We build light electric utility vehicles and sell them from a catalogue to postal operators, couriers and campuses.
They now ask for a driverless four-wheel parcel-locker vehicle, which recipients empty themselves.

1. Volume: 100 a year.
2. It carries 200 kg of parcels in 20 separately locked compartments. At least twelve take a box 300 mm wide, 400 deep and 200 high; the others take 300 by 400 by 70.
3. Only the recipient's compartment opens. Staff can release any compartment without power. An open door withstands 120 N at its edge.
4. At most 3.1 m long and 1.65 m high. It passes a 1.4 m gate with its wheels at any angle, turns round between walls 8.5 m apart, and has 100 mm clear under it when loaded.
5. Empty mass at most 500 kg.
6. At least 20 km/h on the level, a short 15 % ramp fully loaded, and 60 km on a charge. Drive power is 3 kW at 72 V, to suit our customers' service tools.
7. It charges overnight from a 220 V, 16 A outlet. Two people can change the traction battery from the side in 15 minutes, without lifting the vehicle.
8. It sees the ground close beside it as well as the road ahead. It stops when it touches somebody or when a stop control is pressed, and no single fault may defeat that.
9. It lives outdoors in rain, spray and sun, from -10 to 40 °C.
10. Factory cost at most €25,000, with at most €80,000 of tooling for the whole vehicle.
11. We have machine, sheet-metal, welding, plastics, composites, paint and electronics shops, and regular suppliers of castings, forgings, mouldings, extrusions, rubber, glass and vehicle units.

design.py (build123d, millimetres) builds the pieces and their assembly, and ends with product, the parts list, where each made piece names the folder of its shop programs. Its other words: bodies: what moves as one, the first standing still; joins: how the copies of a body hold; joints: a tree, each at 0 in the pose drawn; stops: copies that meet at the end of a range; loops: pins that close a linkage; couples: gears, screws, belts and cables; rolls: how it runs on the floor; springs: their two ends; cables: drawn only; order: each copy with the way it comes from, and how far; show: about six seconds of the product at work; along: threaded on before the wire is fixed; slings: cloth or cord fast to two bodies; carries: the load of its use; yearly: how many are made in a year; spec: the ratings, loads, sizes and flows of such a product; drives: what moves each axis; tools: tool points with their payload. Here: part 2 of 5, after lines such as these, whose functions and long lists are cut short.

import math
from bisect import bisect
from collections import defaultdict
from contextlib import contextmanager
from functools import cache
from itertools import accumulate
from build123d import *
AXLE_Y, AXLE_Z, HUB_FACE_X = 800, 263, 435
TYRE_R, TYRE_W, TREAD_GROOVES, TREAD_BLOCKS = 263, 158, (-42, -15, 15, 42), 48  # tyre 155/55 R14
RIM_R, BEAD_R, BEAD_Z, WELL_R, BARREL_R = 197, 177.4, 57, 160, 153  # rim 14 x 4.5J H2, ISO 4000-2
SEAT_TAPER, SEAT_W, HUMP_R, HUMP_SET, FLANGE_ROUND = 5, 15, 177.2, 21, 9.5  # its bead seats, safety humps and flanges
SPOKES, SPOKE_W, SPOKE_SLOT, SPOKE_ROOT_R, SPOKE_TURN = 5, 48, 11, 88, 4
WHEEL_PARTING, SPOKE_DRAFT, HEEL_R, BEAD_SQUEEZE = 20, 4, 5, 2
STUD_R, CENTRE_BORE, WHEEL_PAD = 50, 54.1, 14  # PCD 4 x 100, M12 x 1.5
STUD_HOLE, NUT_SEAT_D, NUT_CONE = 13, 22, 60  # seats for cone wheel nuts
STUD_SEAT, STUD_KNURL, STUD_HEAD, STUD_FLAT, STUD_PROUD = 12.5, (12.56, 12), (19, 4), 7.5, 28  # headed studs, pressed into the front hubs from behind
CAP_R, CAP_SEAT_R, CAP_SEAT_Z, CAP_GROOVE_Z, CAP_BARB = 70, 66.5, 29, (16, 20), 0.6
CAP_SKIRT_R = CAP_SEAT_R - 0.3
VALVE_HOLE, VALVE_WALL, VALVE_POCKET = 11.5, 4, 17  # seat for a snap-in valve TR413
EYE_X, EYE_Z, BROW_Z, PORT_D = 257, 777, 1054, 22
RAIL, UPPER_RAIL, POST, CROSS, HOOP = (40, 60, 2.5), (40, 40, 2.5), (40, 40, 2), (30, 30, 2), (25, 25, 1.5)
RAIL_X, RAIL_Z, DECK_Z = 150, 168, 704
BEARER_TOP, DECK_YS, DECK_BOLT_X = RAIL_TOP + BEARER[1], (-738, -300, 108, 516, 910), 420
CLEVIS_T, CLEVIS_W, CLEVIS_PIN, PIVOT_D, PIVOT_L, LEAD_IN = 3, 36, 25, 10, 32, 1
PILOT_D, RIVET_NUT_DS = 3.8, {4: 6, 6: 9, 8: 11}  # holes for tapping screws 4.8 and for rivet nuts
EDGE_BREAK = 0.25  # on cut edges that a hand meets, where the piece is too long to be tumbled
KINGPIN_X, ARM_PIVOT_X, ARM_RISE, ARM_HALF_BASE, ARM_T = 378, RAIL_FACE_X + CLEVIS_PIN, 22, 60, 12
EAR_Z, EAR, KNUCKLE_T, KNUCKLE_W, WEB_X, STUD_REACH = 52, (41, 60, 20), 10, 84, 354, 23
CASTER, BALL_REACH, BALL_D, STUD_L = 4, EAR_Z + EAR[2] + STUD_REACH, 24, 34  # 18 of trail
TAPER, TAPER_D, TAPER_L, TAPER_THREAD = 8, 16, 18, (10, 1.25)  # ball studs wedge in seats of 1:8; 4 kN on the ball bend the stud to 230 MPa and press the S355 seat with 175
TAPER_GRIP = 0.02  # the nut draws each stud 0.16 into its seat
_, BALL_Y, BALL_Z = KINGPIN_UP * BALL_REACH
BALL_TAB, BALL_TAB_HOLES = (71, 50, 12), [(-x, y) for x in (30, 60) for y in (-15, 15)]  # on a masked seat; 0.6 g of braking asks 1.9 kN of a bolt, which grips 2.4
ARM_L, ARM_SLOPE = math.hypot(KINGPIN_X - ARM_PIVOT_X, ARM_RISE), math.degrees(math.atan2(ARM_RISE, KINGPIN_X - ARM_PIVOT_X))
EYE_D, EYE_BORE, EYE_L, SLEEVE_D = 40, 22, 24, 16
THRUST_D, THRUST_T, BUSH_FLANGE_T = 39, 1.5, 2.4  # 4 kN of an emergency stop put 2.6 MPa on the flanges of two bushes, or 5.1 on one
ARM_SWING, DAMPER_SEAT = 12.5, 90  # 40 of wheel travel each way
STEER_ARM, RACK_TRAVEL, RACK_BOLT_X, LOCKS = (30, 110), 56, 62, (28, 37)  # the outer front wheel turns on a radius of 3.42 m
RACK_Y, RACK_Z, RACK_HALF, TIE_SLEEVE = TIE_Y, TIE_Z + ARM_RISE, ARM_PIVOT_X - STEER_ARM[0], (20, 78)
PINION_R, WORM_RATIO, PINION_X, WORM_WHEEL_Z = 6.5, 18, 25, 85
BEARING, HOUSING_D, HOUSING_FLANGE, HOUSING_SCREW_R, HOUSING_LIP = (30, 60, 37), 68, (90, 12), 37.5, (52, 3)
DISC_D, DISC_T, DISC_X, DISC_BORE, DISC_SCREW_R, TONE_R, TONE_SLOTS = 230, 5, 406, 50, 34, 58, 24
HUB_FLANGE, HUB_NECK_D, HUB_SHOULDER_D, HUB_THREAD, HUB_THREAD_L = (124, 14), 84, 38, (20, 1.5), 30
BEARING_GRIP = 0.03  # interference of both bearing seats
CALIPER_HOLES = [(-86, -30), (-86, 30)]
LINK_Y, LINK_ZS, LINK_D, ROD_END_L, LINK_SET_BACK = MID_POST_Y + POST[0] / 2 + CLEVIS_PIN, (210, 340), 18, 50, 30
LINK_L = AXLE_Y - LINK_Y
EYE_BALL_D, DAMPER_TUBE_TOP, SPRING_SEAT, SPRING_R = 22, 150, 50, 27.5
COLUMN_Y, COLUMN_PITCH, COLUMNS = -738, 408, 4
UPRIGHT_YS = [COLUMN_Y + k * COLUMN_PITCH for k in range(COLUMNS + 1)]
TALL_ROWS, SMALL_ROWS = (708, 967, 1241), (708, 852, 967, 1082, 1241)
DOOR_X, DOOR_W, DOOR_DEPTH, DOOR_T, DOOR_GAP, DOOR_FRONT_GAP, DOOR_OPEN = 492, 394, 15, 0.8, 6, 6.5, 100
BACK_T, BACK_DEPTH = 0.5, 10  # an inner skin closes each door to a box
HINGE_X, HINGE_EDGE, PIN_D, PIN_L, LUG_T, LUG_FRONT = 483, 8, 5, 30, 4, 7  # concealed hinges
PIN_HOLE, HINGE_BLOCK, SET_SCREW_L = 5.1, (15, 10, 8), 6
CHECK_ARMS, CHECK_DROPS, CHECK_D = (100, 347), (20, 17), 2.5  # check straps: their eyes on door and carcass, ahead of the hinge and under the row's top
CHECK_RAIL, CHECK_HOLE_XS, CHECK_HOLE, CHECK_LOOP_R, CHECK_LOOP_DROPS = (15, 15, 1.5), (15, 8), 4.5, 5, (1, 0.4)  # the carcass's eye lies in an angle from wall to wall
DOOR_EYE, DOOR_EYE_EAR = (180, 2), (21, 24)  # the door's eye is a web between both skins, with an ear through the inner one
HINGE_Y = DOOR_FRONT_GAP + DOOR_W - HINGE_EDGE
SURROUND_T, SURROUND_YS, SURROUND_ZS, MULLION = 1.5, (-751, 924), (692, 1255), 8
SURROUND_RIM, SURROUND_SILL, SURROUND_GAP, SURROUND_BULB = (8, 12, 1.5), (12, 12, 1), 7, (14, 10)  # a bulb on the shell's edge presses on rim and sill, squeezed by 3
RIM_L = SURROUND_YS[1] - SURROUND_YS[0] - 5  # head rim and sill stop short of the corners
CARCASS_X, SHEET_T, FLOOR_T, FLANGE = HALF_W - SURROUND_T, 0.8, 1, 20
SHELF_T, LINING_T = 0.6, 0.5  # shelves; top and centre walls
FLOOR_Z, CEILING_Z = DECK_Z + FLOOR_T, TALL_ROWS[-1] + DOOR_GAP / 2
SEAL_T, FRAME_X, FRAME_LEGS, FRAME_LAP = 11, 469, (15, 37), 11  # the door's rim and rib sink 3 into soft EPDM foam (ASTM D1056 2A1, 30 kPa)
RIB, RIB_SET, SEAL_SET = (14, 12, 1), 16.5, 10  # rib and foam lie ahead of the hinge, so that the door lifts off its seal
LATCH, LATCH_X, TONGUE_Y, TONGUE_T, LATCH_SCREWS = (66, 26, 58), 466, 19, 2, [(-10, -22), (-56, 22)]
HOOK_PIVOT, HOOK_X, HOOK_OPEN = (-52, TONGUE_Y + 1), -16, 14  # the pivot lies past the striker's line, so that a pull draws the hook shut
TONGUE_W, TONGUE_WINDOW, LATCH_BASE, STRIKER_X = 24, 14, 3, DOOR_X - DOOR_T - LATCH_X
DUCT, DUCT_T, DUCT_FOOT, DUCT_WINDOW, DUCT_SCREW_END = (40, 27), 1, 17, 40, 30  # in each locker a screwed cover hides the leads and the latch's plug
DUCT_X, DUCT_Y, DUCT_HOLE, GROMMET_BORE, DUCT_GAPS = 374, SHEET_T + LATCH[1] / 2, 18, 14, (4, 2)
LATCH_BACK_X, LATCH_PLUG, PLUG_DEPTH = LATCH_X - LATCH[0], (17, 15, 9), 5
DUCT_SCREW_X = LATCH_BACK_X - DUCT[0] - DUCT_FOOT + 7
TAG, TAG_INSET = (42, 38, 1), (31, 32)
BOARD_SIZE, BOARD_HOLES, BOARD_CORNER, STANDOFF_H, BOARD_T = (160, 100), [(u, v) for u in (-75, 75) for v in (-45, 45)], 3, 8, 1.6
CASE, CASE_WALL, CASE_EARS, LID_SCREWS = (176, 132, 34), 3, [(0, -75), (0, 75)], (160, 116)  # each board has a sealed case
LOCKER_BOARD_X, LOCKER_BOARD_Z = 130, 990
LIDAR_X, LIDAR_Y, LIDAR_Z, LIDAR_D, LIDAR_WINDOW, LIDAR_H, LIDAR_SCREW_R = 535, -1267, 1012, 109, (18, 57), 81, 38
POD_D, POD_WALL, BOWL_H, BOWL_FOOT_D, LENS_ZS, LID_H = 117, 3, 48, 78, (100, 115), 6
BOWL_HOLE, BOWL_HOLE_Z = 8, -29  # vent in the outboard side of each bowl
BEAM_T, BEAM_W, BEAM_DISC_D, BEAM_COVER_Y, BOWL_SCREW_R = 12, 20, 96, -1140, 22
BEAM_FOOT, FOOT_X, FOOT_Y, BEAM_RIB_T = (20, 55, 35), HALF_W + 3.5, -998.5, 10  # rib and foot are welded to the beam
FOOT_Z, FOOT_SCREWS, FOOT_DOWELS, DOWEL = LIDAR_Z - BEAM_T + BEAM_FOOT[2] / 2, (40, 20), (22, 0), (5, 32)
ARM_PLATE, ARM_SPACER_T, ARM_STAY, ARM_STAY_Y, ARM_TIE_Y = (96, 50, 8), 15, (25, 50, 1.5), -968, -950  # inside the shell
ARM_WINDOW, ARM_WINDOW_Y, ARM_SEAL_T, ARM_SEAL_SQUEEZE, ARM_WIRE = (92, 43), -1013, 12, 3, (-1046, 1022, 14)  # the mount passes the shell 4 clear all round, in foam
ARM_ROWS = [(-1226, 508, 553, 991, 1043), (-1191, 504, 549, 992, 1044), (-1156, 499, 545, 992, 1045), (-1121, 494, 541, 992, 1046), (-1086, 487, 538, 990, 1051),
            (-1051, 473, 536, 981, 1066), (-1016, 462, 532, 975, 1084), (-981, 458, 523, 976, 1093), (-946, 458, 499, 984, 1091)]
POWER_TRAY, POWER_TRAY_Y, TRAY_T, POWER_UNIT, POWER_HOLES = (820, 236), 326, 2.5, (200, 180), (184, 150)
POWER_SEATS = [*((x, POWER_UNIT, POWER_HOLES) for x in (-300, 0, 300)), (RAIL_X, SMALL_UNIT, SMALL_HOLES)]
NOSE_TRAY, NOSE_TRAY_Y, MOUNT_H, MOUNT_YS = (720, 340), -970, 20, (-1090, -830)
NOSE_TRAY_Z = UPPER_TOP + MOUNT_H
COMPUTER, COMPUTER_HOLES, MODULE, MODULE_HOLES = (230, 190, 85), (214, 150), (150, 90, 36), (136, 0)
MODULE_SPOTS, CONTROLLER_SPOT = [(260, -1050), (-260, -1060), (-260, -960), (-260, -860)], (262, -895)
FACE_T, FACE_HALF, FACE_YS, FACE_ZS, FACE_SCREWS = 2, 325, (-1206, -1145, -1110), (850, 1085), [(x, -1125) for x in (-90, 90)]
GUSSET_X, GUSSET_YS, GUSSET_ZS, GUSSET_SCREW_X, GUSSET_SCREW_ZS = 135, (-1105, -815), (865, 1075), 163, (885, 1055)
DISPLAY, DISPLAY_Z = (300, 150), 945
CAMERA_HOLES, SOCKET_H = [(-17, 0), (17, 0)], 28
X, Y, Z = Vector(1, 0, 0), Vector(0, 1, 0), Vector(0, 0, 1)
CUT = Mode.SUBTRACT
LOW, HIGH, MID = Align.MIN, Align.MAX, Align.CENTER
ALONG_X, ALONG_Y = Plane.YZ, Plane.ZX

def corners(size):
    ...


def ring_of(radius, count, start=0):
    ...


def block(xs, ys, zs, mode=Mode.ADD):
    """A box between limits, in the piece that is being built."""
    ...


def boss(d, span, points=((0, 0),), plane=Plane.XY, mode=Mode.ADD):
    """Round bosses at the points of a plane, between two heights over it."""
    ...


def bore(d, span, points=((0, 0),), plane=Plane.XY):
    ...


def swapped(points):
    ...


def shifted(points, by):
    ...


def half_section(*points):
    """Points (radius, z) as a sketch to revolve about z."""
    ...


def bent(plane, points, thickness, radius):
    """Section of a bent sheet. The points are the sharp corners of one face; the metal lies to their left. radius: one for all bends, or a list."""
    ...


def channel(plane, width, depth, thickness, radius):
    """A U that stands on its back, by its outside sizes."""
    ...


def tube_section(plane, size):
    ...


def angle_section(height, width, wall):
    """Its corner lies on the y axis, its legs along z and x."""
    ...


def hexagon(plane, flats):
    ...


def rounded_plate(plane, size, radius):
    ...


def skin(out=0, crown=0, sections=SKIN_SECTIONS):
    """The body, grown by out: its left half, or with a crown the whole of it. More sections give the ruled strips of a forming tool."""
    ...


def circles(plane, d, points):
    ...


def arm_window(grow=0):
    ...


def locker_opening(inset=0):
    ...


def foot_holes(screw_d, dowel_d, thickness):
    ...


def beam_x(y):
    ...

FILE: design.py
def foot_block(thickness, screw_d, dowel_d):
    with BuildPart() as part:
        Box(thickness, *BEAM_FOOT[1:], align=(LOW, MID, MID))
        foot_holes(screw_d, dowel_d, thickness)
    return part.part


def make_beam_foot():
    return foot_block(BEAM_FOOT[0], 6, DOWEL[0])


def make_arm_spacer():
    return foot_block(ARM_SPACER_T, 6.6, PIN_HOLE)


def make_arm_seal():
    """A round hole beside the foot lets the leads in"""
    with BuildPart() as part:
        extrude(arm_window(ARM_SEAL_SQUEEZE), ARM_SEAL_T / 2, both=True)
        with Locations((0, FOOT_Y, FOOT_Z)):
            Box(*BEAM_FOOT, mode=CUT)
        bore(ARM_WIRE[2], (-ARM_SEAL_T, ARM_SEAL_T), [ARM_WIRE[:2]], ALONG_X)
    return part.part


def arm_body(wall):
    sections = []
    for k, (y, x0, x1, z0, z1) in enumerate(ARM_ROWS):
        plane = Plane(((x0 + x1) / 2, y + wall * {0: -1, len(ARM_ROWS) - 1: -1}.get(k, 0), (z0 + z1) / 2), x_dir=X, z_dir=Y)
        sections.append(rounded_plate(plane, (x1 - x0 - 2 * wall, z1 - z0 - 2 * wall), 11 - wall).wire())
    return Solid.make_loft(sections)


def make_lidar_arm(side):
    screw = [(beam_x(BEAM_COVER_Y), BEAM_COVER_Y)]
    with BuildPart() as part:
        add(arm_body(0))
        add(arm_body(POD_WALL), mode=CUT)
        boss(12, (LIDAR_Z - BEAM_T - 9, LIDAR_Z - BEAM_T), screw)
        bore(4.5, (970, LIDAR_Z), screw)
        bore(POD_D + 0.6, (950, 1100), [(LIDAR_X, LIDAR_Y)])
        bore(5, (1030, 1060), [(beam_x(LIDAR_Y + 66), LIDAR_Y + 66)])
        add(skin(0.4), mode=CUT)
        if side < 0:
            mirror(about=Plane.YZ, mode=Mode.REPLACE)
    return part.part


def make_left_lidar_arm():
    return make_lidar_arm(1)


def make_right_lidar_arm():
    return make_lidar_arm(-1)


def make_lidar_collar():
    outer, inner, top = POD_D / 2, LIDAR_D / 2 + 0.5, LIDAR_WINDOW[0]
    with BuildPart() as part:
        revolve(half_section((inner, -BEAM_T), (outer - 0.8, -BEAM_T), (outer, 0.8 - BEAM_T), (outer, top - 1.5), (outer - 1.5, top), (inner, top), (inner, 0),
                             (BEAM_DISC_D / 2 + 0.4, 0), (BEAM_DISC_D / 2 + 0.4, -3), (inner, -6)), Axis.Z)
        block((-BEAM_W / 2 - 1, BEAM_W / 2 + 1), (0, POD_D), (-BEAM_T, top - 3), CUT)
    return part.part


def make_lidar_bowl():
    """Its rim lies on z = 0."""
    outer, foot, screws = POD_D / 2, BOWL_FOOT_D / 2, ring_of(BOWL_SCREW_R, 2)
    with BuildPart() as part:
        with BuildSketch(Plane.XZ):
            with BuildLine():
                FilletPolyline((0, -BOWL_H), (foot, -BOWL_H), (outer, -12), (outer, 0), radius=[8, 20])
                FilletPolyline((0, POD_WALL - BOWL_H), (foot - 1.8, POD_WALL - BOWL_H), (outer - POD_WALL, -11.2), (outer - POD_WALL, 0), radius=[5, 17])
                Line((0, -BOWL_H), (0, POD_WALL - BOWL_H))
                Line((outer, 0), (outer - POD_WALL, 0))
            make_face()
        revolve(axis=Axis.Z)
        boss(14, (1 - BOWL_H, 0), screws)
        bore(9, (-BOWL_H, -4), screws)
        bore(4.5, (-4, 0), screws)
        bore(BOWL_HOLE, (BOWL_FOOT_D / 2 - 5, POD_D), [(0, BOWL_HOLE_Z)], ALONG_X)
    return part.part


def make_lidar_cap():
    outer, inner, skirt, top = POD_D / 2, LIDAR_D / 2 + 0.4, LIDAR_WINDOW[1], LENS_ZS[0]
    lip = outer - POD_WALL - 0.3
    with BuildPart() as part:
        revolve(half_section((inner, skirt), (outer, skirt), (outer, top), (lip, top), (lip, top + 2), (lip - 2, top + 2), (lip - 2, LIDAR_H + POD_WALL),
                             (0, LIDAR_H + POD_WALL), (0, LIDAR_H), (inner, LIDAR_H)), Axis.Z)
        bore(5, (0, POD_D), [(LIDAR_H + 10, 0)], ALONG_Y)
    return part.part


def make_signal_lens():
    with BuildPart() as part:
        with BuildSketch():
            Circle(POD_D / 2)
            Circle(POD_D / 2 - POD_WALL, mode=CUT)
        extrude(amount=LENS_ZS[1] - LENS_ZS[0])
    return part.part


def make_lidar_lid():
    lip = POD_D / 2 - POD_WALL - 0.3
    with BuildPart() as part:
        boss(POD_D, (0, LID_H))
        fillet(part.edges().group_by(Axis.Z)[-1], 4)
        boss(2 * lip, (-2, 0))
        bore(2 * lip - 4, (-2, LID_H - POD_WALL))
    return part.part


# ======== Wheels: z points outboard from the mounting face

# Half sections: the barrel from its back flange to its face, the flanges, the tyre's side, and the disc from which the spokes are left
BARREL = [(180, -68), (170, -58), (168.5, -32), (BARREL_R + 1.5, -16), (BARREL_R, WHEEL_PARTING), (167, 35), (169, 50), (172, 52), (173, 60), (179, 62), (182, 68)]
RIM_ZS, RIM_EDGE = (-68, 68), 0.5
WELL_FLANK = [(176.3, 29), (WELL_R, 14)]
BEAD_SEAT = [(BEAD_R, BEAD_Z), (BEAD_R - SEAT_W * math.tan(math.radians(SEAT_TAPER)), BEAD_Z - SEAT_W)]
TYRE_SIDE = [(r, way * z) for way in (1, -1) for r, z in [(RIM_R, BEAD_Z), *BEAD_SEAT, (HUMP_R, BEAD_Z - HUMP_SET), *WELL_FLANK][::way]]
DISC_BACK, DISC_FACE = [(70, 0), (80, 8), (BARREL_R + 3, 17)], [(172, 49), (84, 27), (78, CAP_SEAT_Z)]


def tyre_side():
    with BuildLine() as line:
        FilletPolyline(*TYRE_SIDE, radius=HEEL_R)
    return line.wire()


def rim_section():
    with BuildSketch(Plane.XZ) as section:
        with BuildLine():
            Polyline(TYRE_SIDE[-1], (RIM_R, RIM_ZS[0] + RIM_EDGE), (RIM_R - RIM_EDGE, RIM_ZS[0]), *BARREL, (RIM_R - RIM_EDGE, RIM_ZS[1]), (RIM_R, RIM_ZS[1] - RIM_EDGE), TYRE_SIDE[0])
            add(tyre_side())
        make_face()
        fillet([section.vertices().sort_by_distance((*corner, 0))[0] for corner in (TYRE_SIDE[0], TYRE_SIDE[-1])], FLANGE_ROUND)
    return section.sketch


def spoked_disc(back=0, face=0):
    """Hub and split spokes, drafted both ways from the parting; back and face are stock on the hub."""
    parting, reach = Plane.XY.offset(WHEEL_PARTING), RIM_R + 10
    with BuildSketch(parting) as star:
        Circle(SPOKE_ROOT_R)
        with PolarLocations(0, SPOKES):
            Rectangle(reach, SPOKE_W, align=(LOW, MID))
        fillet([v for v in star.vertices() if math.hypot(v.X, v.Y) < SPOKE_ROOT_R + 1], 26)
    with BuildSketch(parting) as slots:
        with PolarLocations((SPOKE_ROOT_R + 4 + reach) / 2, SPOKES):
            SlotOverall(reach - SPOKE_ROOT_R - 4, SPOKE_SLOT)
    with BuildPart() as part:
        for way in (Z, -Z):
            extrude(star.sketch, 35, dir=way, taper=SPOKE_DRAFT)
        for way in (Z, -Z):
            extrude(slots.sketch, 35, dir=way, taper=-SPOKE_DRAFT, mode=CUT)
        pad, boss_top = DISC_BACK[0][0] - 1.25 * back, DISC_FACE[-1][0] - 3 * face
        revolve(half_section((0, -back), (pad, -back), *DISC_BACK[1:], (172, 34), *DISC_FACE[:-1], (boss_top, CAP_SEAT_Z + face), (0, CAP_SEAT_Z + face)), Axis.Z, mode=Mode.INTERSECT)
    return part.part


def valve_plane():
    """On the flank of the well, between two spokes; z points out of the tyre."""
    top, foot = (Vector(r, 0, z).rotate(Axis.Z, 180 / SPOKES) for r, z in WELL_FLANK)
    return Plane((top + foot) / 2, z_dir=(top - foot).cross(Z.cross(top)))


POINT_SLOPE = 1 / math.tan(math.radians(59))  # of a twist drill
POCKET_DEPTH = 14 - VALVE_WALL - (VALVE_POCKET - VALVE_HOLE) / 2 * POINT_SLOPE


def valve_pocket():
    """A drilled pocket that thins the wall to the valve's groove; its mouth lies on z = 0."""
    radius = VALVE_POCKET / 2
    with BuildPart() as part:
        revolve(half_section((0, -POCKET_DEPTH - radius * POINT_SLOPE), (radius, -POCKET_DEPTH), (radius, 0), (0, 0)), Axis.Z)
    return part.part


def make_valve():
    neck = VALVE_HOLE / 2 + 0.15
    with BuildPart() as part:
        revolve(half_section((0, -5), (8, -5), (8, 0), (neck, 0), (neck, VALVE_WALL + 0.1), (neck + 0.6, VALVE_WALL + 0.5), (neck + 0.6, 7), (4, 26), (4.6, 26), (4.6, 38), (0, 38)), Axis.Z)
        bore(3, (-5, 30))
    return part.part


NUT_SEAT_DEPTH = (NUT_SEAT_D - STUD_HOLE) / 2 / math.tan(math.radians(NUT_CONE / 2))


def make_wheel_nut():
    """The mouth of its seat lies on z = 0."""
    with BuildPart() as part:
        Cone(STUD_HOLE / 2, NUT_SEAT_D / 2, NUT_SEAT_DEPTH, align=(MID, MID, HIGH))
        boss(NUT_SEAT_D, (0, 1.5))
        extrude(hexagon(Plane.XY, 19), 12)
        bore(12, (-NUT_SEAT_DEPTH, 12))
    return part.part


def make_wheel():
    with BuildPart() as part:
        revolve(rim_section(), Axis.Z)
        add(spoked_disc())
        bore(CENTRE_BORE, (0, WHEEL_PAD))
        bore(2 * CAP_SEAT_R, (WHEEL_PAD, CAP_SEAT_Z))
        bore(2 * CAP_SEAT_R + 2, CAP_GROOVE_Z)
        bore(STUD_HOLE, (0, WHEEL_PAD), ring_of(STUD_R, 4, 45))
        with Locations(*[(*spot, WHEEL_PAD) for spot in ring_of(STUD_R, 4, 45)]):
            Cone(STUD_HOLE / 2, NUT_SEAT_D / 2, NUT_SEAT_DEPTH, align=(MID, MID, HIGH), mode=CUT)
        bore(VALVE_HOLE, (-3, 14), plane=valve_plane())
        with Locations(valve_plane().offset(14)):
            add(valve_pocket(), mode=CUT)
    return part.part


def make_centre_cap():
    """A disc with four snap tabs, whose 45 degree backs let go when it is prised off."""
    (low, high), barb, under = CAP_GROOVE_Z, CAP_SEAT_R + CAP_BARB, CAP_SEAT_Z + 2
    with BuildPart() as part:
        revolve(half_section((CAP_SKIRT_R - 1.9, under), (CAP_SKIRT_R - 1.6, low + 0.4), (CAP_SKIRT_R, low + 0.4), (barb, high - 1.3), (barb, high - 0.7), (CAP_SKIRT_R, high + 0.2), (CAP_SKIRT_R, under)), Axis.Z)
        with BuildSketch(Plane.XY.offset(under)):
            with PolarLocations(CAP_SKIRT_R, 4):
                Rectangle(12, 24)
        extrude(amount=low - under, taper=1, mode=Mode.INTERSECT)
        revolve(half_section((0, under), (CAP_SKIRT_R - 0.5, under), (CAP_SKIRT_R - 0.4, CAP_SEAT_Z), (CAP_R, CAP_SEAT_Z), (CAP_R - 0.1, under + 2.5), (0, under + 2.5)), Axis.Z)
        fillet(part.edges().group_by(Axis.Z)[-1], 2.5)
    return part.part


def make_tyre():
    half = TYRE_W / 2
    toe_r, toe_z = BEAD_SEAT[1]
    outside = [(toe_r - BEAD_SQUEEZE, toe_z), (BEAD_R - BEAD_SQUEEZE, BEAD_Z - HEEL_R), (BEAD_R + 3, BEAD_Z), (RIM_R - 5.5, BEAD_Z), (RIM_R + 1, BEAD_Z + 6.5), (RIM_R + 3, 70)]
    with BuildPart() as part:
        with BuildSketch(Plane.XZ):
            with BuildLine():
                Polyline(*outside)
                FilletPolyline(outside[-1], (224, half + 2), (TYRE_R, half - 11), (TYRE_R, 0), radius=[40, 22])
                Polyline((TYRE_R, 0), (TYRE_R - 13, 0), (TYRE_R - 13, half - 26), (240, half - 15), (222, half - 10), outside[0])  # the inside
            make_face()
            mirror(about=Plane.XZ)
            with Locations(*[(TYRE_R, z) for z in TREAD_GROOVES]):
                Rectangle(12, 6, mode=CUT)
        revolve(axis=Axis.Z)
        with Locations((0, 0, half - 14), (0, 0, 14 - half)):
            with PolarLocations(TYRE_R, TREAD_BLOCKS):
                Box(14, 3.5, 30, mode=CUT)
    return part.part


# ======== Front corner

def make_wishbone_plate():
    """x runs from the pivot axis to the ball joint, which lies off its middle for the caster; turned over, the upper one serves below."""
    root, leg, tip, half = EYE_D / 2, EYE_L / 2 - 1, ARM_L - 19, BALL_TAB[1] / 2 + 1
    outer, inner = ARM_HALF_BASE + leg, ARM_HALF_BASE - leg
    fork = [(root + 8, inner), (root, inner), (root, outer), (root + 18, outer)]
    nose = [(tip - 52, BALL_Y + half), (tip, BALL_Y + half), (tip, BALL_Y - half), (tip - 52, BALL_Y - half)]
    with BuildPart() as part:
        with BuildSketch() as plan:
            Polygon((DAMPER_SEAT - 32, 0), *fork, *nose, *[(x, -y) for x, y in fork[::-1]], align=None)
            fillet([v for v in plan.vertices() if abs(v.Y) < 1], 25)
            fillet(plan.vertices().group_by(Axis.X)[-1], 8)
        extrude(amount=ARM_T / 2, both=True)
        bore(8, (-ARM_T, ARM_T), shifted(BALL_TAB_HOLES, (ARM_L, BALL_Y)))
    return part.part


def make_wishbone_eye():
    with BuildPart() as part:
        boss(EYE_D, (0, EYE_L))
        bore(EYE_BORE, (0, EYE_L))
        chamfer(part.edges().filter_by(GeomType.CIRCLE), 0.5)
    return part.part


def make_pivot_sleeve():
    with BuildPart() as part:
        boss(SLEEVE_D - 0.06, (0, PIVOT_L))
        chamfer(part.edges().filter_by(GeomType.CIRCLE), LEAD_IN / 2)
        bore(PIVOT_D + 0.2, (0, PIVOT_L))
    return part.part


def make_pivot_bush():
    """Its flange stands on z = 0."""
    with BuildPart() as part:
        boss(EYE_BORE + 0.04, (0.5 - EYE_L / 2, 0))
        chamfer(part.edges().group_by(Axis.Z)[0], LEAD_IN / 2)
        boss(THRUST_D, (0, BUSH_FLANGE_T))
        bore(SLEEVE_D, (-EYE_L, EYE_L))
    return part.part


def make_thrust_washer():
    with BuildPart() as part:
        boss(THRUST_D, (0, THRUST_T))
        bore(SLEEVE_D + 0.2, (0, THRUST_T))
    return part.part


def make_knuckle():
    """The web; its origin lies where the kingpin crosses the hub's axis. Turned over, it serves the right side."""
    back = WEB_X - KNUCKLE_T - KINGPIN_X
    web = (back, back + KNUCKLE_T)
    with BuildPart() as part:
        with BuildSketch(ALONG_X.offset(back)) as outline:
            Rectangle(KNUCKLE_W, 2 * EAR_Z + EAR[2])
            chamfer(outline.vertices(), 6)
            with Locations((-KNUCKLE_W / 2, 0)):
                Rectangle(58, KNUCKLE_W, align=(HIGH, MID))
            fillet(outline.vertices().group_by(Axis.X)[0], 10)
        extrude(amount=KNUCKLE_T)
        bore(HOUSING_LIP[0], web, plane=ALONG_X)
        bore(9, web, [*ring_of(HOUSING_SCREW_R, 4, 45), *CALIPER_HOLES], ALONG_X)
        bore(12, web, [(-TONE_R, 0)], ALONG_X)
    return part.part


def taper_seat(x, y, way):
    """Through an ear, in the piece that is being built; its wide end faces up (way 1) or down (way -1)."""
    with Locations((x, y, EAR[2] / 2)):
        Cone(*[d / 2 for d in (TAPER_D - EAR[2] / TAPER, TAPER_D)[::way]], EAR[2], mode=CUT)


def make_knuckle_ear():
    """It stands on z = 0, with the kingpin as its z axis; x points outboard."""
    (length, width, thickness), root = EAR, WEB_X - KINGPIN_X
    with BuildPart() as part:
        block((root, root + length), (-width / 2, width / 2), (0, thickness))
        taper_seat(0, 0, 1)
    return part.part


def steering_arm_blank(side):
    (inboard, back), (length, width, thickness), root = STEER_ARM, EAR, WEB_X - KINGPIN_X
    outline = [(root, -width / 2), (root + length, -width / 2), (root + length, 20), (12 - inboard, back + 16), (-16 - inboard, back + 16), (-16 - inboard, back - 12), (root, KNUCKLE_W / 2 + 8)]
    with BuildPart() as part:
        with BuildSketch() as plan:
            Polygon(*[(side * x, y) for x, y in outline[::side]], align=None)
            fillet(plan.vertices().sort_by_distance((side * root, -width / 2, 0))[1:], 10)
        extrude(amount=thickness)
    return part.part


def make_steering_arm(side):
    """It is the knuckle's upper ear as well; y points rearward from the kingpin."""
    with BuildPart() as part:
        add(steering_arm_blank(side))
        taper_seat(0, 0, 1)
        taper_seat(-side * STEER_ARM[0], STEER_ARM[1], -1)
    return part.part


def make_left_steering_arm():
    return make_steering_arm(1)


def make_right_steering_arm():
    return make_steering_arm(-1)


def make_bearing_housing():
    """z points outboard from the knuckle's web."""
    seat, width, (flange_d, flange_t), (lip_d, lip_t) = (BEARING[1] - BEARING_GRIP) / 2, BEARING[2], HOUSING_FLANGE, HOUSING_LIP
    with BuildPart() as part:
        revolve(half_section((seat + 0.5, 0), (flange_d / 2, 0), (flange_d / 2, flange_t), (HOUSING_D / 2, flange_t), (HOUSING_D / 2, width + lip_t),
                             (lip_d / 2, width + lip_t), (lip_d / 2, width), (seat, width), (seat, 0.5)), Axis.Z)
        bore(8, (0, flange_t), ring_of(HOUSING_SCREW_R, 4, 45))
    return part.part


HUB_SEAT_Z, HUB_DISC_Z = WEB_X + BEARING[2] - HUB_FACE_X, DISC_X + DISC_T - HUB_FACE_X
HUB_TIP_Z = WEB_X - HUB_FACE_X - HUB_THREAD_L


def make_front_hub():
    """z points outboard from the wheel's mounting face."""
    journal, (flange_d, flange_t), spigot = (BEARING[0] + BEARING_GRIP) / 2, HUB_FLANGE, CENTRE_BORE / 2 - 0.05
    end, pilot, thread = HUB_SEAT_Z - BEARING[2] + 0.5, DISC_BORE / 2 - 0.1, HUB_THREAD[0] / 2
    with BuildPart() as part:
        revolve(half_section((0, HUB_TIP_Z), (thread - 1, HUB_TIP_Z), (thread, HUB_TIP_Z + 1), (thread, end - 3), (thread - 1.2, end - 3), (thread - 1.2, end), (journal - 0.5, end), (journal, end + 0.5), (journal, HUB_SEAT_Z),
                             (HUB_SHOULDER_D / 2, HUB_SEAT_Z), (HUB_SHOULDER_D / 2, HUB_DISC_Z - DISC_T - 1), (pilot - 0.5, HUB_DISC_Z - DISC_T - 1), (pilot, HUB_DISC_Z - DISC_T - 0.5), (pilot, HUB_DISC_Z),
                             (HUB_NECK_D / 2, HUB_DISC_Z), (HUB_NECK_D / 2, -flange_t), (flange_d / 2, -flange_t), (flange_d / 2, 0), (spigot, 0), (spigot, 11), (spigot - 1, 12), (0, 12)), Axis.Z)
        bore(STUD_SEAT, (-flange_t, 0), ring_of(STUD_R, 4, 45))
        bore(8, (HUB_DISC_Z, 0), ring_of(DISC_SCREW_R, 4))
    return part.part


def make_brake_disc(stock=0):
    """stock: what is ground off each face."""
    with BuildPart() as part:
        with BuildSketch(Plane.XY.offset(-stock)):
            Circle(DISC_D / 2)
            Circle(DISC_BORE / 2, mode=CUT)
            with PolarLocations(DISC_SCREW_R, 4):
                Circle(4.25, mode=CUT)
            with PolarLocations(TONE_R, TONE_SLOTS):
                SlotOverall(16, 6, mode=CUT)
            with PolarLocations(DISC_D / 2 - 17, 12):
                Circle(4, mode=CUT)
        extrude(amount=DISC_T + 2 * stock)
    return part.part


def make_link_bar(d=LINK_D, length=LINK_L - 2 * LINK_SET_BACK, thread=10, depth=30):
    """Hexagon bar, tapped at both ends."""
    with BuildPart() as part:
        extrude(hexagon(Plane.XY, d - 1), length / 2, both=True)
        bore(thread, (length / 2 - depth, length / 2))
        bore(thread, (-length / 2, depth - length / 2))
    return part.part


def make_tie_rod_sleeve():
    return make_link_bar(*TIE_SLEEVE, 12, TIE_SLEEVE[1] / 2)


# ======== Lockers

def pan(length, width, depth, thickness, relief=0.2):
    """A sheet on z = 0 with four flanges folded up. The corner notches are welded shut and dressed, but are drawn open"""
    notch = 2 * thickness + relief
    with BuildPart() as part:
        extrude(channel(Plane.XZ, length, depth, thickness, thickness), width / 2 - notch, both=True)
        extrude(channel(Plane.YZ, width, depth, thickness, thickness), length / 2 - notch, both=True)
    return part.part


def make_door(pitch):
    """Its face lies on z = 0, its hinge runs along y near the +x edge."""
    with BuildPart() as part:
        add(pan(DOOR_W, pitch - DOOR_GAP, DOOR_DEPTH, DOOR_T))
        bore(PIN_D + 0.3, (-pitch, pitch), [(DOOR_X - HINGE_X, DOOR_W / 2 - HINGE_EDGE)], ALONG_Y)
    return part.part


def make_lower_large_door():
    return make_door(TALL_ROWS[1] - TALL_ROWS[0])


def make_upper_large_door():
    return make_door(TALL_ROWS[2] - TALL_ROWS[1])


def make_bottom_small_door():
    return make_door(SMALL_ROWS[1] - SMALL_ROWS[0])


def make_middle_small_door():
    return make_door(SMALL_ROWS[2] - SMALL_ROWS[1])


def make_top_small_door():
    return make_door(SMALL_ROWS[4] - SMALL_ROWS[3])


def make_door_rib(pitch):
    """Stiffens the hinge side and closes the seal there; its ends are filled with seam sealer"""
    with BuildPart() as part:
        extrude(angle_section(*RIB), (pitch - DOOR_GAP) / 2 - 2 * DOOR_T, both=True)
    return part.part


def make_door_back(pitch):
    """In the door's coordinates, about its own middle plane; turned over, it serves the left side. It is laser stitched to rim, rib and eye."""
    hinge, half, (_, eye_t), (_, ear) = DOOR_W / 2 - HINGE_EDGE, (pitch - DOOR_GAP) / 2 - DOOR_T, DOOR_EYE, DOOR_EYE_EAR
    with BuildPart() as part:
        with BuildSketch():
            with Locations((DOOR_T - DOOR_W / 2, 0)):
                Rectangle(hinge - RIB_SET + DOOR_W / 2 - DOOR_T, 2 * half, align=(LOW, MID))
            with Locations((SHEET_T + TONGUE_Y - DOOR_FRONT_GAP - DOOR_W / 2, 0)):
                Rectangle(TONGUE_T + 1, TONGUE_W + 1, mode=CUT)
            with Locations((hinge - CHECK_ARMS[0], pitch / 2 - CHECK_DROPS[0])):
                Rectangle(ear + 0.4, eye_t + 0.4, mode=CUT)
        extrude(amount=BACK_T / 2, both=True)
    return part.part

def make_hinge_block():
    """Its origin lies on the hinge's axis, and x points outboard."""
    (length, width, height), back = HINGE_BLOCK, -PIN_D / 2 - SET_SCREW_L
    with BuildPart() as part:
        block((back, back + length), (-width / 2, width / 2), (-height / 2, height / 2))
        bore(PIN_HOLE, (-height, height))
        bore(4, (back, 0), plane=ALONG_X)
    return part.part


def make_door_eye():
    """Its origin lies on the outer skin, under its ear; x points inboard, and y rearward to the rib."""
    (length, thickness), (reach, ear) = DOOR_EYE, DOOR_EYE_EAR
    with BuildPart() as part:
        with BuildSketch() as outline:
            with Locations((0, CHECK_ARMS[0] - RIB_SET)):
                Rectangle(BACK_DEPTH - DOOR_T, length, align=(LOW, HIGH))
            Rectangle(reach, ear, align=(LOW, MID))
            fillet(outline.vertices().group_by(Axis.X)[-1], 5)
            with Locations((CHECK_HOLE_XS[0], -CHECK_LOOP_R), (CHECK_HOLE_XS[0], CHECK_LOOP_R)):
                Circle(CHECK_HOLE / 2, mode=CUT)
        extrude(amount=thickness / 2, both=True)
    return part.part


def make_check_rail():
    """Stitched along the head of a locker's mouth; its ends bear on the legs of the door frame. It has an eye at each end, and so serves both sides."""
    eye = (COLUMN_PITCH + SHEET_T) / 2 - HINGE_Y + CHECK_ARMS[1]
    with BuildPart() as part:
        extrude(angle_section(*CHECK_RAIL), (COLUMN_PITCH - SHEET_T) / 2, both=True)
        bore(CHECK_HOLE, (0, CHECK_RAIL[2]), [(CHECK_HOLE_XS[1], end * eye + y) for end in (-1, 1) for y in (-CHECK_LOOP_R, CHECK_LOOP_R)])
    return part.part


CHECK_XS = (DOOR_X - DOOR_T, FRAME_X - FLOOR_T - SHELF_T / 2)
CHECK_ENDS = [Vector(x - hole - HINGE_X, -arm, -drop - loop) for x, hole, arm, drop, loop in zip(CHECK_XS, CHECK_HOLE_XS, CHECK_ARMS, CHECK_DROPS, CHECK_LOOP_DROPS)]  # from the top hinge of a left door


def make_check_strap():
    """Each end is tied through an eye's two holes; it hangs behind the shut door, from the door's eye at the origin.
    It is taut with the door open, 6 degrees before the leaf would meet the surround; 150 N at the door's tip then puts 640 N on the strap, 135 MPa in the leaf and 150 in the rail."""
    (near, far), radius, knot = CHECK_ENDS, 25, (CHECK_LOOP_R - 0.5, CHECK_LOOP_R + 10)
    span, rise, length = math.hypot(far.X - near.X, far.Y - near.Y), far.Z - near.Z, (far - near.rotate(Axis.Z, DOOR_OPEN)).length
    sag = (length - span - rise + (4 - math.pi) * radius) / 2
    with BuildPart() as part:
        with BuildLine(Plane.XZ):
            FilletPolyline((0, -knot[1]), (0, -sag), (span, -sag), (span, rise - knot[1]), radius=radius)
        sweep(circles(Plane.XY.offset(-knot[1]), CHECK_D, [(0, 0)]))
        for x, z in ((0, 0), (span, rise)):
            boss(6, [z - depth for depth in knot], [(x, 0)])  # the knot
            with Locations(Plane.XZ * Pos(x, z)):
                Torus(CHECK_LOOP_R, CHECK_D / 2)
    return part.part


def make_striker():
    """In the latch's coordinates: x outboard from its mouth, y rearward from the upright."""
    near, tip = TONGUE_Y - TONGUE_T / 2, HOOK_X - 10
    with BuildPart() as part:
        extrude(bent(Plane.XY, [(tip, near), (STRIKER_X, near), (STRIKER_X, near + 26)], TONGUE_T, TONGUE_T), TONGUE_W / 2, both=True)
        chamfer(part.edges().filter_by(Axis.Y).group_by(Axis.X)[0], 4)
        block((HOOK_X - 4.1, HOOK_X + 7), (0, 25), (-TONGUE_WINDOW / 2, TONGUE_WINDOW / 2), CUT)
    return part.part


def make_number_plate():
    with BuildPart() as part:
        extrude(rounded_plate(Plane.XY, TAG, 4), TAG[2])
    return part.part


def hinge_spots():
    return [(side * HINGE_X, y + HINGE_Y) for side in (-1, 1) for y in UPRIGHT_YS[:-1]]


def deck_sheet(thickness):
    front, rear = UPRIGHT_YS[0] - 4, UPRIGHT_YS[-1] + FLANGE + 1
    with BuildPart() as part:
        extrude(rounded_plate(Plane((0, (front + rear) / 2, 0)), (2 * CARCASS_X, rear - front), 2), thickness)
        bore(PIN_D + 1, (0, thickness), hinge_spots())
    return part.part


def make_locker_floor():
    with BuildPart() as part:
        add(deck_sheet(FLOOR_T))
        bore(8.7, (0, FLOOR_T), [(x, y) for x in (-DECK_BOLT_X, DECK_BOLT_X) for y in DECK_YS[1:-1]])
    return part.part


def make_locker_top():
    with BuildPart() as part:
        add(deck_sheet(LINING_T))
        bore(DUCT_HOLE, (0, LINING_T), [(side * DUCT_X, y + DUCT_Y) for side in (-1, 1) for y in UPRIGHT_YS[:-1]])
    return part.part


def door_middles(rows):
    return [(low + high) / 2 for low, high in zip(rows, rows[1:])]


def duct_span(low, high):
    """The middle and the length of the duct cover in the locker between two rows; its foot has room to swing out."""
    foot = (FLOOR_Z if low == TALL_ROWS[0] else low + FRAME_LAP) + DUCT_GAPS[0]
    head = (CEILING_Z if high == TALL_ROWS[-1] else high + FRAME_LAP) - DUCT_GAPS[1]
    return (foot + head) / 2, head - foot


def duct_screws(low, high):
    middle, length = duct_span(low, high)
    return [middle + end * (length / 2 - DUCT_SCREW_END) for end in (-1, 1)]


def make_duct_cover(low, high):
    """x points outboard from the latch's back, which closes its window, and y rearward from the upright."""
    (width, height), (middle, length) = DUCT, duct_span(low, high)
    with BuildPart() as part:
        extrude(bent(Plane.XY, [(0, 0), (0, height), (-width, height), (-width, DUCT_T), (-width - DUCT_FOOT, DUCT_T)], DUCT_T, DUCT_T), length / 2, both=True)
        block((-DUCT_T, 0), (0, height - 5), (-DUCT_WINDOW / 2, DUCT_WINDOW / 2), CUT)
        bore(5, (0, DUCT_T), [(z - middle, DUCT_SCREW_X - LATCH_BACK_X) for z in duct_screws(low, high)], ALONG_Y)
    return part.part


def upright_sheet(thickness):
    """Its front face lies on y = 0; the flanges point rearward."""
    with BuildPart() as part:
        extrude(bent(ALONG_X, [(FLANGE, CEILING_Z), (0, CEILING_Z), (0, FLOOR_Z), (FLANGE, FLOOR_Z)], thickness, thickness), CARCASS_X, both=True)
    return part.part


def make_upright(left_rows):
    with BuildPart() as part:
        add(upright_sheet(SHEET_T))
        for side, rows in ((1, left_rows), (-1, TALL_ROWS)):
            bore(RIVET_NUT_DS[4], (0, SHEET_T), [(z + side * v, side * (LATCH_X + u)) for z in door_middles(rows) for u, v in LATCH_SCREWS], ALONG_Y)
            bore(RIVET_NUT_DS[4], (0, SHEET_T), [(z, side * DUCT_SCREW_X) for row in zip(rows, rows[1:]) for z in duct_screws(*row)], ALONG_Y)
            block((side * (DUCT_X - 12), side * (DUCT_X + 12)), (0, FLANGE), (CEILING_Z - 2, CEILING_Z), CUT)
    return part.part


def make_front_upright():
    return make_upright(TALL_ROWS)


def make_rear_upright():
    return make_upright(SMALL_ROWS)


def make_end_wall():
    with BuildPart() as part:
        add(upright_sheet(FLOOR_T))
        bore(RIVET_NUT_DS[4], (0, FLOOR_T), [(LOCKER_BOARD_Z + v, side * LOCKER_BOARD_X + u) for side in (-1, 1) for u, v in CASE_EARS], ALONG_Y)
    return part.part


def column_sheet(inset=0):
    """Outline that fills a column between two uprights, seen from the side."""
    with BuildSketch(ALONG_X) as outline:
        with Locations((SHEET_T + inset, FLOOR_Z + inset)):
            Rectangle(COLUMN_PITCH - SHEET_T - 2 * inset, CEILING_Z - FLOOR_Z - 2 * inset, align=LOW)
        if not inset:
            with Locations((0, FLOOR_Z), (0, CEILING_Z)):
                Rectangle(2 * FLANGE + 2, 4, mode=CUT)
    return outline.sketch


def make_centre_wall():
    with BuildPart() as part:
        extrude(column_sheet(), LINING_T / 2, both=True)
    return part.part


def make_door_frame(rows, thickness=FLOOR_T, inset=0):
    with BuildPart() as part:
        extrude(column_sheet(inset), thickness)
        for low, high in zip(rows, rows[1:]):
            middle = ALONG_X.shift_origin((0, (COLUMN_PITCH + FRAME_LEGS[0] - FRAME_LEGS[1]) / 2, (low + high) / 2))
            extrude(rounded_plate(middle, (COLUMN_PITCH - sum(FRAME_LEGS), high - low - 2 * FRAME_LAP), 6), thickness, mode=CUT)
    return part.part


def make_two_door_frame():
    return make_door_frame(TALL_ROWS)


def make_four_door_frame():
    return make_door_frame(SMALL_ROWS)


def make_door_seal(rows):
    with BuildPart() as part:
        add(make_door_frame(rows, SEAL_T, 2))
        block((0, SEAL_T), (HINGE_Y - SEAL_SET, COLUMN_PITCH), (FLOOR_Z, CEILING_Z), CUT)
    return part.part


def make_two_door_seal():
    return make_door_seal(TALL_ROWS)


def make_four_door_seal():
    return make_door_seal(SMALL_ROWS)


SHELF = (FRAME_X - FLOOR_T - LINING_T / 2, COLUMN_PITCH - SHEET_T)


def make_shelf(side):
    """Upside down: its top lies on z = 0, and +x is outboard. Its front flange is notched for the duct covers."""
    middle, front = (SHELF[0] + LINING_T) / 2, SHELF[1] / 2
    with BuildPart() as part:
        add(pan(*SHELF, FLANGE, SHELF_T, CHECK_RAIL[2]))
        block((LATCH_BACK_X - DUCT[0] - DUCT_FOOT - 2 - middle, LATCH_BACK_X + 2 - middle), (side * (front - 2), side * front), (0, FLANGE), CUT)
        bore(DUCT_HOLE, (0, SHELF_T), [(DUCT_X - middle, side * (front + SHEET_T - DUCT_Y))])
    return part.part


def make_left_shelf():
    return make_shelf(1)


def make_right_shelf():
    return make_shelf(-1)


def make_surround(deburred=True):
    """Head and mullions; it ends flush under the floor, so that the lockers slide over the deck."""
    (front, rear), high = SURROUND_YS, SURROUND_ZS[1]
    with BuildPart() as part:
        with BuildSketch(ALONG_X):
            with Locations((front, DECK_Z)):
                Rectangle(rear - front, high - DECK_Z, align=LOW)
            with Locations(*[(y + MULLION / 2, TALL_ROWS[-1]) for y in UPRIGHT_YS[:-1]]):
                RectangleRounded(COLUMN_PITCH - MULLION, high, 1, align=(LOW, HIGH), mode=CUT)
        extrude(amount=SURROUND_T)
        if deburred:
            chamfer(part.faces().filter_by(Axis.X).edges(), EDGE_BREAK)
    return part.part


def surround_rim(length):
    """Bonded behind the surround's edge, which lies on the y axis; x points inboard."""
    with BuildPart() as part:
        extrude(angle_section(*SURROUND_RIM), length / 2, both=True)
    return part.part


def make_head_rim():
    return surround_rim(RIM_L)


def make_end_rim():
    return surround_rim(SURROUND_ZS[1] - SURROUND_RIM[0] - DECK_Z)


def make_sill():
    """Bonded under the floor's edge, so that water in the door gaps runs out over it."""
    with BuildPart() as part:
        extrude(tube_section(Plane.XZ, SURROUND_SILL), RIM_L / 2, both=True)
    return part.part


def make_surround_seal():
    """Its mitres are bonded; it is hollow, but drawn solid"""
    width, height = SURROUND_BULB
    with BuildPart() as part:
        extrude(locker_opening(), width / 2, both=True)
        extrude(locker_opening(height), width / 2, both=True, mode=CUT)
        fillet([edge for face in part.faces().filter_by(Axis.X) for edge in face.inner_wires()[0].edges()], height / 2 - 1)
    return part.part


def make_hinge_lug():
    """Its origin lies on the hinge's axis, and x points outboard."""
    with BuildPart() as part:
        block((FRAME_X - HINGE_X, CARCASS_X - HINGE_X), (-LUG_FRONT, COLUMN_PITCH - HINGE_Y), (-LUG_T / 2, LUG_T / 2))
        bore(PIN_HOLE, (-LUG_T, LUG_T))
    return part.part


# ======== Trays and boards

POWER_NUTS = [spot for x, _, holes in POWER_SEATS for spot in shifted(corners(holes), (x, 0))]


def make_power_tray():
    with BuildPart() as part:
        extrude(channel(ALONG_X, POWER_TRAY[1], 20, TRAY_T, TRAY_T), POWER_TRAY[0] / 2, both=True)
        bore(6.4, (0, TRAY_T), POWER_NUTS)
        bore(7, (0, TRAY_T), corners((2 * RAIL_X, POWER_HOLES[1])))
    return part.part


NOSE_NUTS = [*shifted(corners(COMPUTER_HOLES), (0, NOSE_TRAY_Y)), *[spot for middle in MODULE_SPOTS for spot in shifted(corners(MODULE_HOLES), middle)], *FACE_SCREWS]
MOUNT_SPOTS = [(x, y) for x in (-RAIL_X, RAIL_X) for y in MOUNT_YS]


def make_electronics_tray():
    with BuildPart() as part:
        extrude(channel(Plane.XZ.offset(-NOSE_TRAY_Y), NOSE_TRAY[0], 22, TRAY_T, TRAY_T), NOSE_TRAY[1] / 2, both=True)
        bore(6.4, (0, TRAY_T), NOSE_NUTS)
        bore(6.6, (0, TRAY_T), MOUNT_SPOTS)
        bore(RIVET_NUT_DS[4], (0, TRAY_T), shifted(CASE_EARS, CONTROLLER_SPOT))
    return part.part


FACE_FOOT_Z = NOSE_TRAY_Z + TRAY_T
CAMERA_SPOTS = [(-EYE_X, EYE_Z, FACE_YS[0]), (EYE_X, EYE_Z, FACE_YS[0]), (0, BROW_Z, FACE_YS[1])]


def make_face_panel():
    """Carries the lamps, cameras and display behind the dome."""
    front, back, foot = FACE_YS
    step, top = FACE_ZS
    with BuildPart() as part:
        extrude(bent(ALONG_X, [(back, top), (back, step), (front, step), (front, FACE_FOOT_Z), (foot, FACE_FOOT_Z)], FACE_T, FACE_T), FACE_HALF, both=True)
        chamfer(part.edges().filter_by(Axis.Y).group_by(Axis.Z)[-1], 140)
        bore(5.5, (FACE_FOOT_Z, FACE_FOOT_Z + FACE_T), FACE_SCREWS)
        for x, z, y in CAMERA_SPOTS:
            bore(21, (y, y + FACE_T), [(z, x)], ALONG_Y)
            bore(3.4, (y, y + FACE_T), swapped(shifted(CAMERA_HOLES, (x, z))), ALONG_Y)
        for x in (-EYE_X, EYE_X):
            bore(4.5, (front, front + FACE_T), [(EYE_Z + v, x) for v in (-48, 48)], ALONG_Y)
            bore(8, (front, front + FACE_T), [(EYE_Z, x - math.copysign(48, x))], ALONG_Y)
        bore(4.5, (back, back + FACE_T), swapped(shifted(corners((100, 100)), (0, DISPLAY_Z))), ALONG_Y)  # VESA 100
        bore(30, (back, back + FACE_T), [(DISPLAY_Z, 0)], ALONG_Y)
        bore(5.5, (back, back + FACE_T), [(z, x) for z in GUSSET_SCREW_ZS for x in (-GUSSET_SCREW_X, GUSSET_SCREW_X)], ALONG_Y)
    return part.part


def make_gusset(side):
    """Braces the top of the face panel against both rubber mounts of its side."""
    (toe, heel), (low, high), back, bend = GUSSET_YS, GUSSET_ZS, FACE_YS[1] + FACE_T, 2 * FACE_T
    front, foot = back + bend, FACE_FOOT_Z + bend
    with BuildPart() as part:
        with BuildSketch(ALONG_X.offset(GUSSET_X)) as web:
            Polygon((front, high), (front, low), (front + 14, low), (toe, foot + 14), (toe, foot), (heel, foot), (heel, foot + 25), (front + 20, high), align=None)
            Polygon((front + 34, high - 55), (toe + 22, foot + 25), (heel - 35, foot + 25), align=None, mode=CUT)
            fillet(web.face().inner_wires()[0].vertices(), 15)
        extrude(amount=FACE_T)
        extrude(bent(Plane.XY.offset(low), [(GUSSET_X, front + 2), (GUSSET_X, back), (GUSSET_SCREW_X + 10, back)], FACE_T, FACE_T), high - low, dir=Z)
        extrude(bent(Plane.XZ.offset(-toe), [(GUSSET_X, foot + 2), (GUSSET_X, FACE_FOOT_Z), (RAIL_X + 14, FACE_FOOT_Z)], FACE_T, FACE_T), heel - toe, dir=Y)
        bore(6.4, (back, back + FACE_T), [(z, GUSSET_SCREW_X) for z in GUSSET_SCREW_ZS], ALONG_Y)
        bore(7, (FACE_FOOT_Z, FACE_FOOT_Z + FACE_T), [(RAIL_X, y) for y in MOUNT_YS])
        if side < 0:
            mirror(about=Plane.YZ, mode=Mode.REPLACE)
    return part.part


def make_left_gusset():
    return make_gusset(1)


def make_right_gusset():
    return make_gusset(-1)


def make_board():
    with BuildPart() as part:
        extrude(rounded_plate(Plane.XY, BOARD_SIZE, BOARD_CORNER), BOARD_T)
        bore(3.2, (0, BOARD_T), BOARD_HOLES)
    return part.part


def make_locker_board():
    return make_board()


def make_chassis_board():
    return make_board()


# ======== Bought units

def make_ball_stud():
    """Its ball lies at the origin; the shank points along z, and a key in its tip holds it until the taper bites."""
    wide, narrow, thread, tip = (TAPER_D + TAPER_GRIP) / 2, (TAPER_D + TAPER_GRIP - TAPER_L / TAPER) / 2, TAPER_THREAD[0] / 2, STUD_REACH + STUD_L
    with BuildPart() as part:
        Sphere(BALL_D / 2)
        revolve(half_section((0, 0), (6.5, 0), (6.5, 12), (wide, STUD_REACH - 2), (wide, STUD_REACH), (narrow, STUD_REACH + TAPER_L), (thread, STUD_REACH + TAPER_L), (thread, tip), (0, tip)), Axis.Z)
        chamfer(part.edges().group_by(Axis.Z)[-1], 0.6)
        extrude(hexagon(Plane.XY.offset(tip), 4), -4, mode=CUT)
    return part.part


def make_ball_stud_nut():
    with BuildPart() as part:
        revolve(half_section((0, 0), (10.9, 0), (10.9, 1.5), (7, 3.2), (7, 11.4), (0, 11.4)), Axis.Z)
        extrude(hexagon(Plane.XY, 15), 9.6)
        bore(TAPER_THREAD[0], (0, 11.4))
    return part.part


def ball_socket():
    with BuildPart() as part:
        revolve(half_section((0, -18), (14, -18), (17, -14), (17, 4), (13, 6.5), (0, 6.5)), Axis.Z)
    return part.part


def make_ball_joint():
    length, width, thickness = BALL_TAB
    with BuildPart() as part:
        add(ball_socket())
        with BuildSketch(Plane.XY.offset(-ARM_T / 2)) as tab:
            Polygon((0, -13), (0, 13), (-22, width / 2), (-length, width / 2), (-length, -width / 2), (-22, -width / 2), align=None)
            fillet(tab.vertices().filter_by_position(Axis.X, -length, -1), 9)
        extrude(amount=-thickness)
        bore(8.4, (-ARM_T - thickness, 0), BALL_TAB_HOLES)
        Sphere(BALL_D / 2 + 0.04, mode=CUT)
    return part.part


TIE_SHANK = (ARM_L - TIE_SLEEVE[1]) / 2 + 22


def make_tie_rod_end():
    with BuildPart() as part:
        add(ball_socket())
        boss(12, (-TIE_SHANK, 0), plane=ALONG_X)
        Sphere(BALL_D / 2 + 0.04, mode=CUT)
    return part.part


def make_inner_tie_rod():
    with BuildPart() as part:
        Sphere(BALL_D / 2)
        boss(12, (0, TIE_SHANK))
    return part.part


def make_eye_ball():
    """Spherical bearing's ball with its spacer necks, along x."""
    with BuildPart() as part:
        Sphere(EYE_BALL_D / 2, rotation=(0, 90, 0))
        boss(14, (-PIVOT_L / 2, PIVOT_L / 2), plane=ALONG_X)
        for side, end in ((-1, 0), (1, -1)):
            boss(18, (side * (PIVOT_L / 2 - 3), side * PIVOT_L / 2), plane=ALONG_X)
            chamfer(part.edges().group_by(Axis.X)[end], LEAD_IN)
        bore(PIVOT_D + 0.05, (-PIVOT_L, PIVOT_L), plane=ALONG_X)
    return part.part


def eye(z, stem_to, stem_d=10):
    """A rod end's ring at height z, in the piece that is being built."""
    boss(30, (-5.5, 5.5), [(0, z)], ALONG_X)
    boss(stem_d, (z, stem_to))
    with Locations((0, 0, z)):
        Sphere(EYE_BALL_D / 2 + 0.03, rotation=(0, 90, 0), mode=CUT)


def make_rod_end():
    with BuildPart() as part:
        eye(0, ROD_END_L)
    return part.part


def make_damper_tube():
    top = DAMPER_TUBE_TOP
    with BuildPart() as part:
        revolve(half_section((0, 22), (18, 24), (18, SPRING_SEAT - 5), (34, SPRING_SEAT - 5), (34, SPRING_SEAT), (18, SPRING_SEAT), (18, top), (6.04, top), (6.04, top - 8), (14, top - 8), (14, 28), (0, 28)), Axis.Z)
        eye(0, 26)
    return part.part


def make_damper_rod(length, droop, bump):
    """The piston meets the gland at full droop, and the bump rubber meets it at full bump."""
    piston, rubber, seat = DAMPER_TUBE_TOP - 8 - droop, DAMPER_TUBE_TOP + bump, length - SPRING_SEAT
    with BuildPart() as part:
        revolve(half_section((0, piston - 12), (13.95, piston - 12), (13.95, piston), (6, piston), (6, rubber), (14, rubber), (18, seat), (34, seat), (34, seat + 5), (10, seat + 12), (0, seat + 12)), Axis.Z)
        eye(length, seat)
    return part.part


def make_coil(length, wire, open_turns, close_turns):
    close = close_turns * (wire + 0.1)
    wide = length - wire - close
    with BuildPart() as part:
        with BuildLine() as line:
            helix = Helix(wide / open_turns, wide, SPRING_R, center=(0, 0, wire / 2))
            Helix(close / close_turns, close, SPRING_R, center=(0, 0, wire / 2 + wide))
        with BuildSketch(Plane(helix @ 0, z_dir=helix % 0)):
            Circle(wire / 2)
        sweep(path=line.wire(), is_frenet=True)
    return part.part


def make_bearing_ring(inside):
    small, large, width = BEARING
    with BuildPart() as part:
        boss(44 if inside else large, (0, width))
        bore(small if inside else 44.1, (0, width))
        with Locations((0, 0, 9), (0, 0, width - 9)):
            Torus(22, 4 if inside else 4.05, mode=Mode.ADD if inside else CUT)
    return part.part


def make_wheel_stud():
    """The flat of its head, toward +x, lies against the hub's neck. The knurl is drawn plain, at its mean diameter"""
    (head_d, head_t), (knurl_d, knurl_l), back = STUD_HEAD, STUD_KNURL, -HUB_FLANGE[1]
    with BuildPart() as part:
        boss(12, (back, STUD_PROUD))
        chamfer(part.edges().group_by(Axis.Z)[-1], 0.8)
        boss(knurl_d, (back, back + knurl_l))
        boss(head_d, (back - head_t, back))
        block((STUD_FLAT, head_d), (-head_d, head_d), (back - head_t, back), CUT)
    return part.part


def make_hub_nut():
    """Its flange bears on the whole face of the bearing's inner ring."""
    with BuildPart() as part:
        revolve(half_section((0, 0), (21.4, 0), (21.4, 3), (14, 6.5), (14, 22.4), (0, 22.4)), Axis.Z)
        extrude(hexagon(Plane.XY, 30), 19)
        bore(HUB_THREAD[0], (0, 22.4))
    return part.part


def make_caliper():
    """In the knuckle's coordinates."""
    web, disc = WEB_X - KINGPIN_X, DISC_X - KINGPIN_X
    with BuildPart() as part:
        extrude(rounded_plate(ALONG_X.offset(web).shift_origin((web, -106, 0)), (62, 86), 14), 82)
        boss(42, (web + 14, disc - 8), [(-112, 0)], ALONG_X)
        bore(DISC_D + 6, (disc - 0.3, disc + DISC_T + 0.3), plane=ALONG_X)
        bore(8, (web, web + 18), CALIPER_HOLES, ALONG_X)
        boss(12, (-52, 52), [(web + 22, -118)])  # a bleed nipple at each end, so that one is on top on either side
    return part.part


def make_speed_sensor():
    with BuildPart() as part:
        boss(12, (-14, DISC_X - 1.5 - WEB_X + KNUCKLE_T))
        extrude(hexagon(Plane.XY, 14), -6)
    return part.part


RACK_BODY_HALF, SOCKET_BACK = RACK_HALF - 20 - RACK_TRAVEL - 0.5, 20
PINION_Y, WORM_Y, RACK_FOOT = 11 + PINION_R, 11 + PINION_R + 42, -AXLE_Y + ARM_HALF_BASE + POST[0] / 2 - RACK_Y


def make_rack_housing():
    """Its origin lies on the rack's axis; the feet stand on the frame's rack bar."""
    foot, pinion, worm = RACK_FOOT, [(PINION_X, PINION_Y)], [(WORM_Y, WORM_WHEEL_Z)]
    with BuildPart() as part:
        boss(40, (-RACK_BODY_HALF, RACK_BODY_HALF), plane=ALONG_X)
        for x in (-RACK_BOLT_X, RACK_BOLT_X):
            block((x - 11, x + 11), (foot, 0), (-15, 15))
        boss(36, (-28, WORM_WHEEL_Z), pinion)
        boss(80, (WORM_WHEEL_Z - 16, WORM_WHEEL_Z + 16), pinion)
        boss(44, (WORM_WHEEL_Z + 16, WORM_WHEEL_Z + 34), pinion)
        boss(34, (-20, PINION_X + 42), worm, ALONG_X)
        boss(76, (-28, -20), worm, ALONG_X)
        bore(22.1, (-RACK_HALF, RACK_HALF), plane=ALONG_X)
        bore(2 * PINION_R + 0.06, (-22, WORM_WHEEL_Z + 28), pinion)
        bore(68, (WORM_WHEEL_Z - 8.2, WORM_WHEEL_Z + 8.2), pinion)
        bore(10.06, (-28, PINION_X + 36), worm, ALONG_X)
        bore(20, (PINION_X - 20.2, PINION_X + 20.2), worm, ALONG_X)
        bore(10, (foot, foot + 17), [(0, x) for x in (-RACK_BOLT_X, RACK_BOLT_X)], ALONG_Y)
    return part.part


def make_rack():
    with BuildPart() as part:
        boss(21.98, (-RACK_HALF, RACK_HALF), plane=ALONG_X)
        for side in (-1, 1):
            boss(32, (side * (RACK_HALF - SOCKET_BACK), side * (RACK_HALF + 4)), plane=ALONG_X)
            with Locations((side * RACK_HALF, 0, 0)):
                Sphere(BALL_D / 2 + 0.04, mode=CUT)
    return part.part


def make_steering_pinion():
    with BuildPart() as part:
        boss(2 * PINION_R - 0.04, (-21.8, WORM_WHEEL_Z + 27.8))
        boss(66, (WORM_WHEEL_Z - 8, WORM_WHEEL_Z + 8))
    return part.part


def make_steering_motor():
    with BuildPart() as part:
        boss(76, (-125, -28), plane=ALONG_X)
        fillet(part.edges().group_by(Axis.X)[0], 6)
        block((-110, -50), (-25, 25), (30, 56))
        bore(42, (-112, -38), plane=ALONG_X)
        bore(10.06, (-120, -28), plane=ALONG_X)
    return part.part
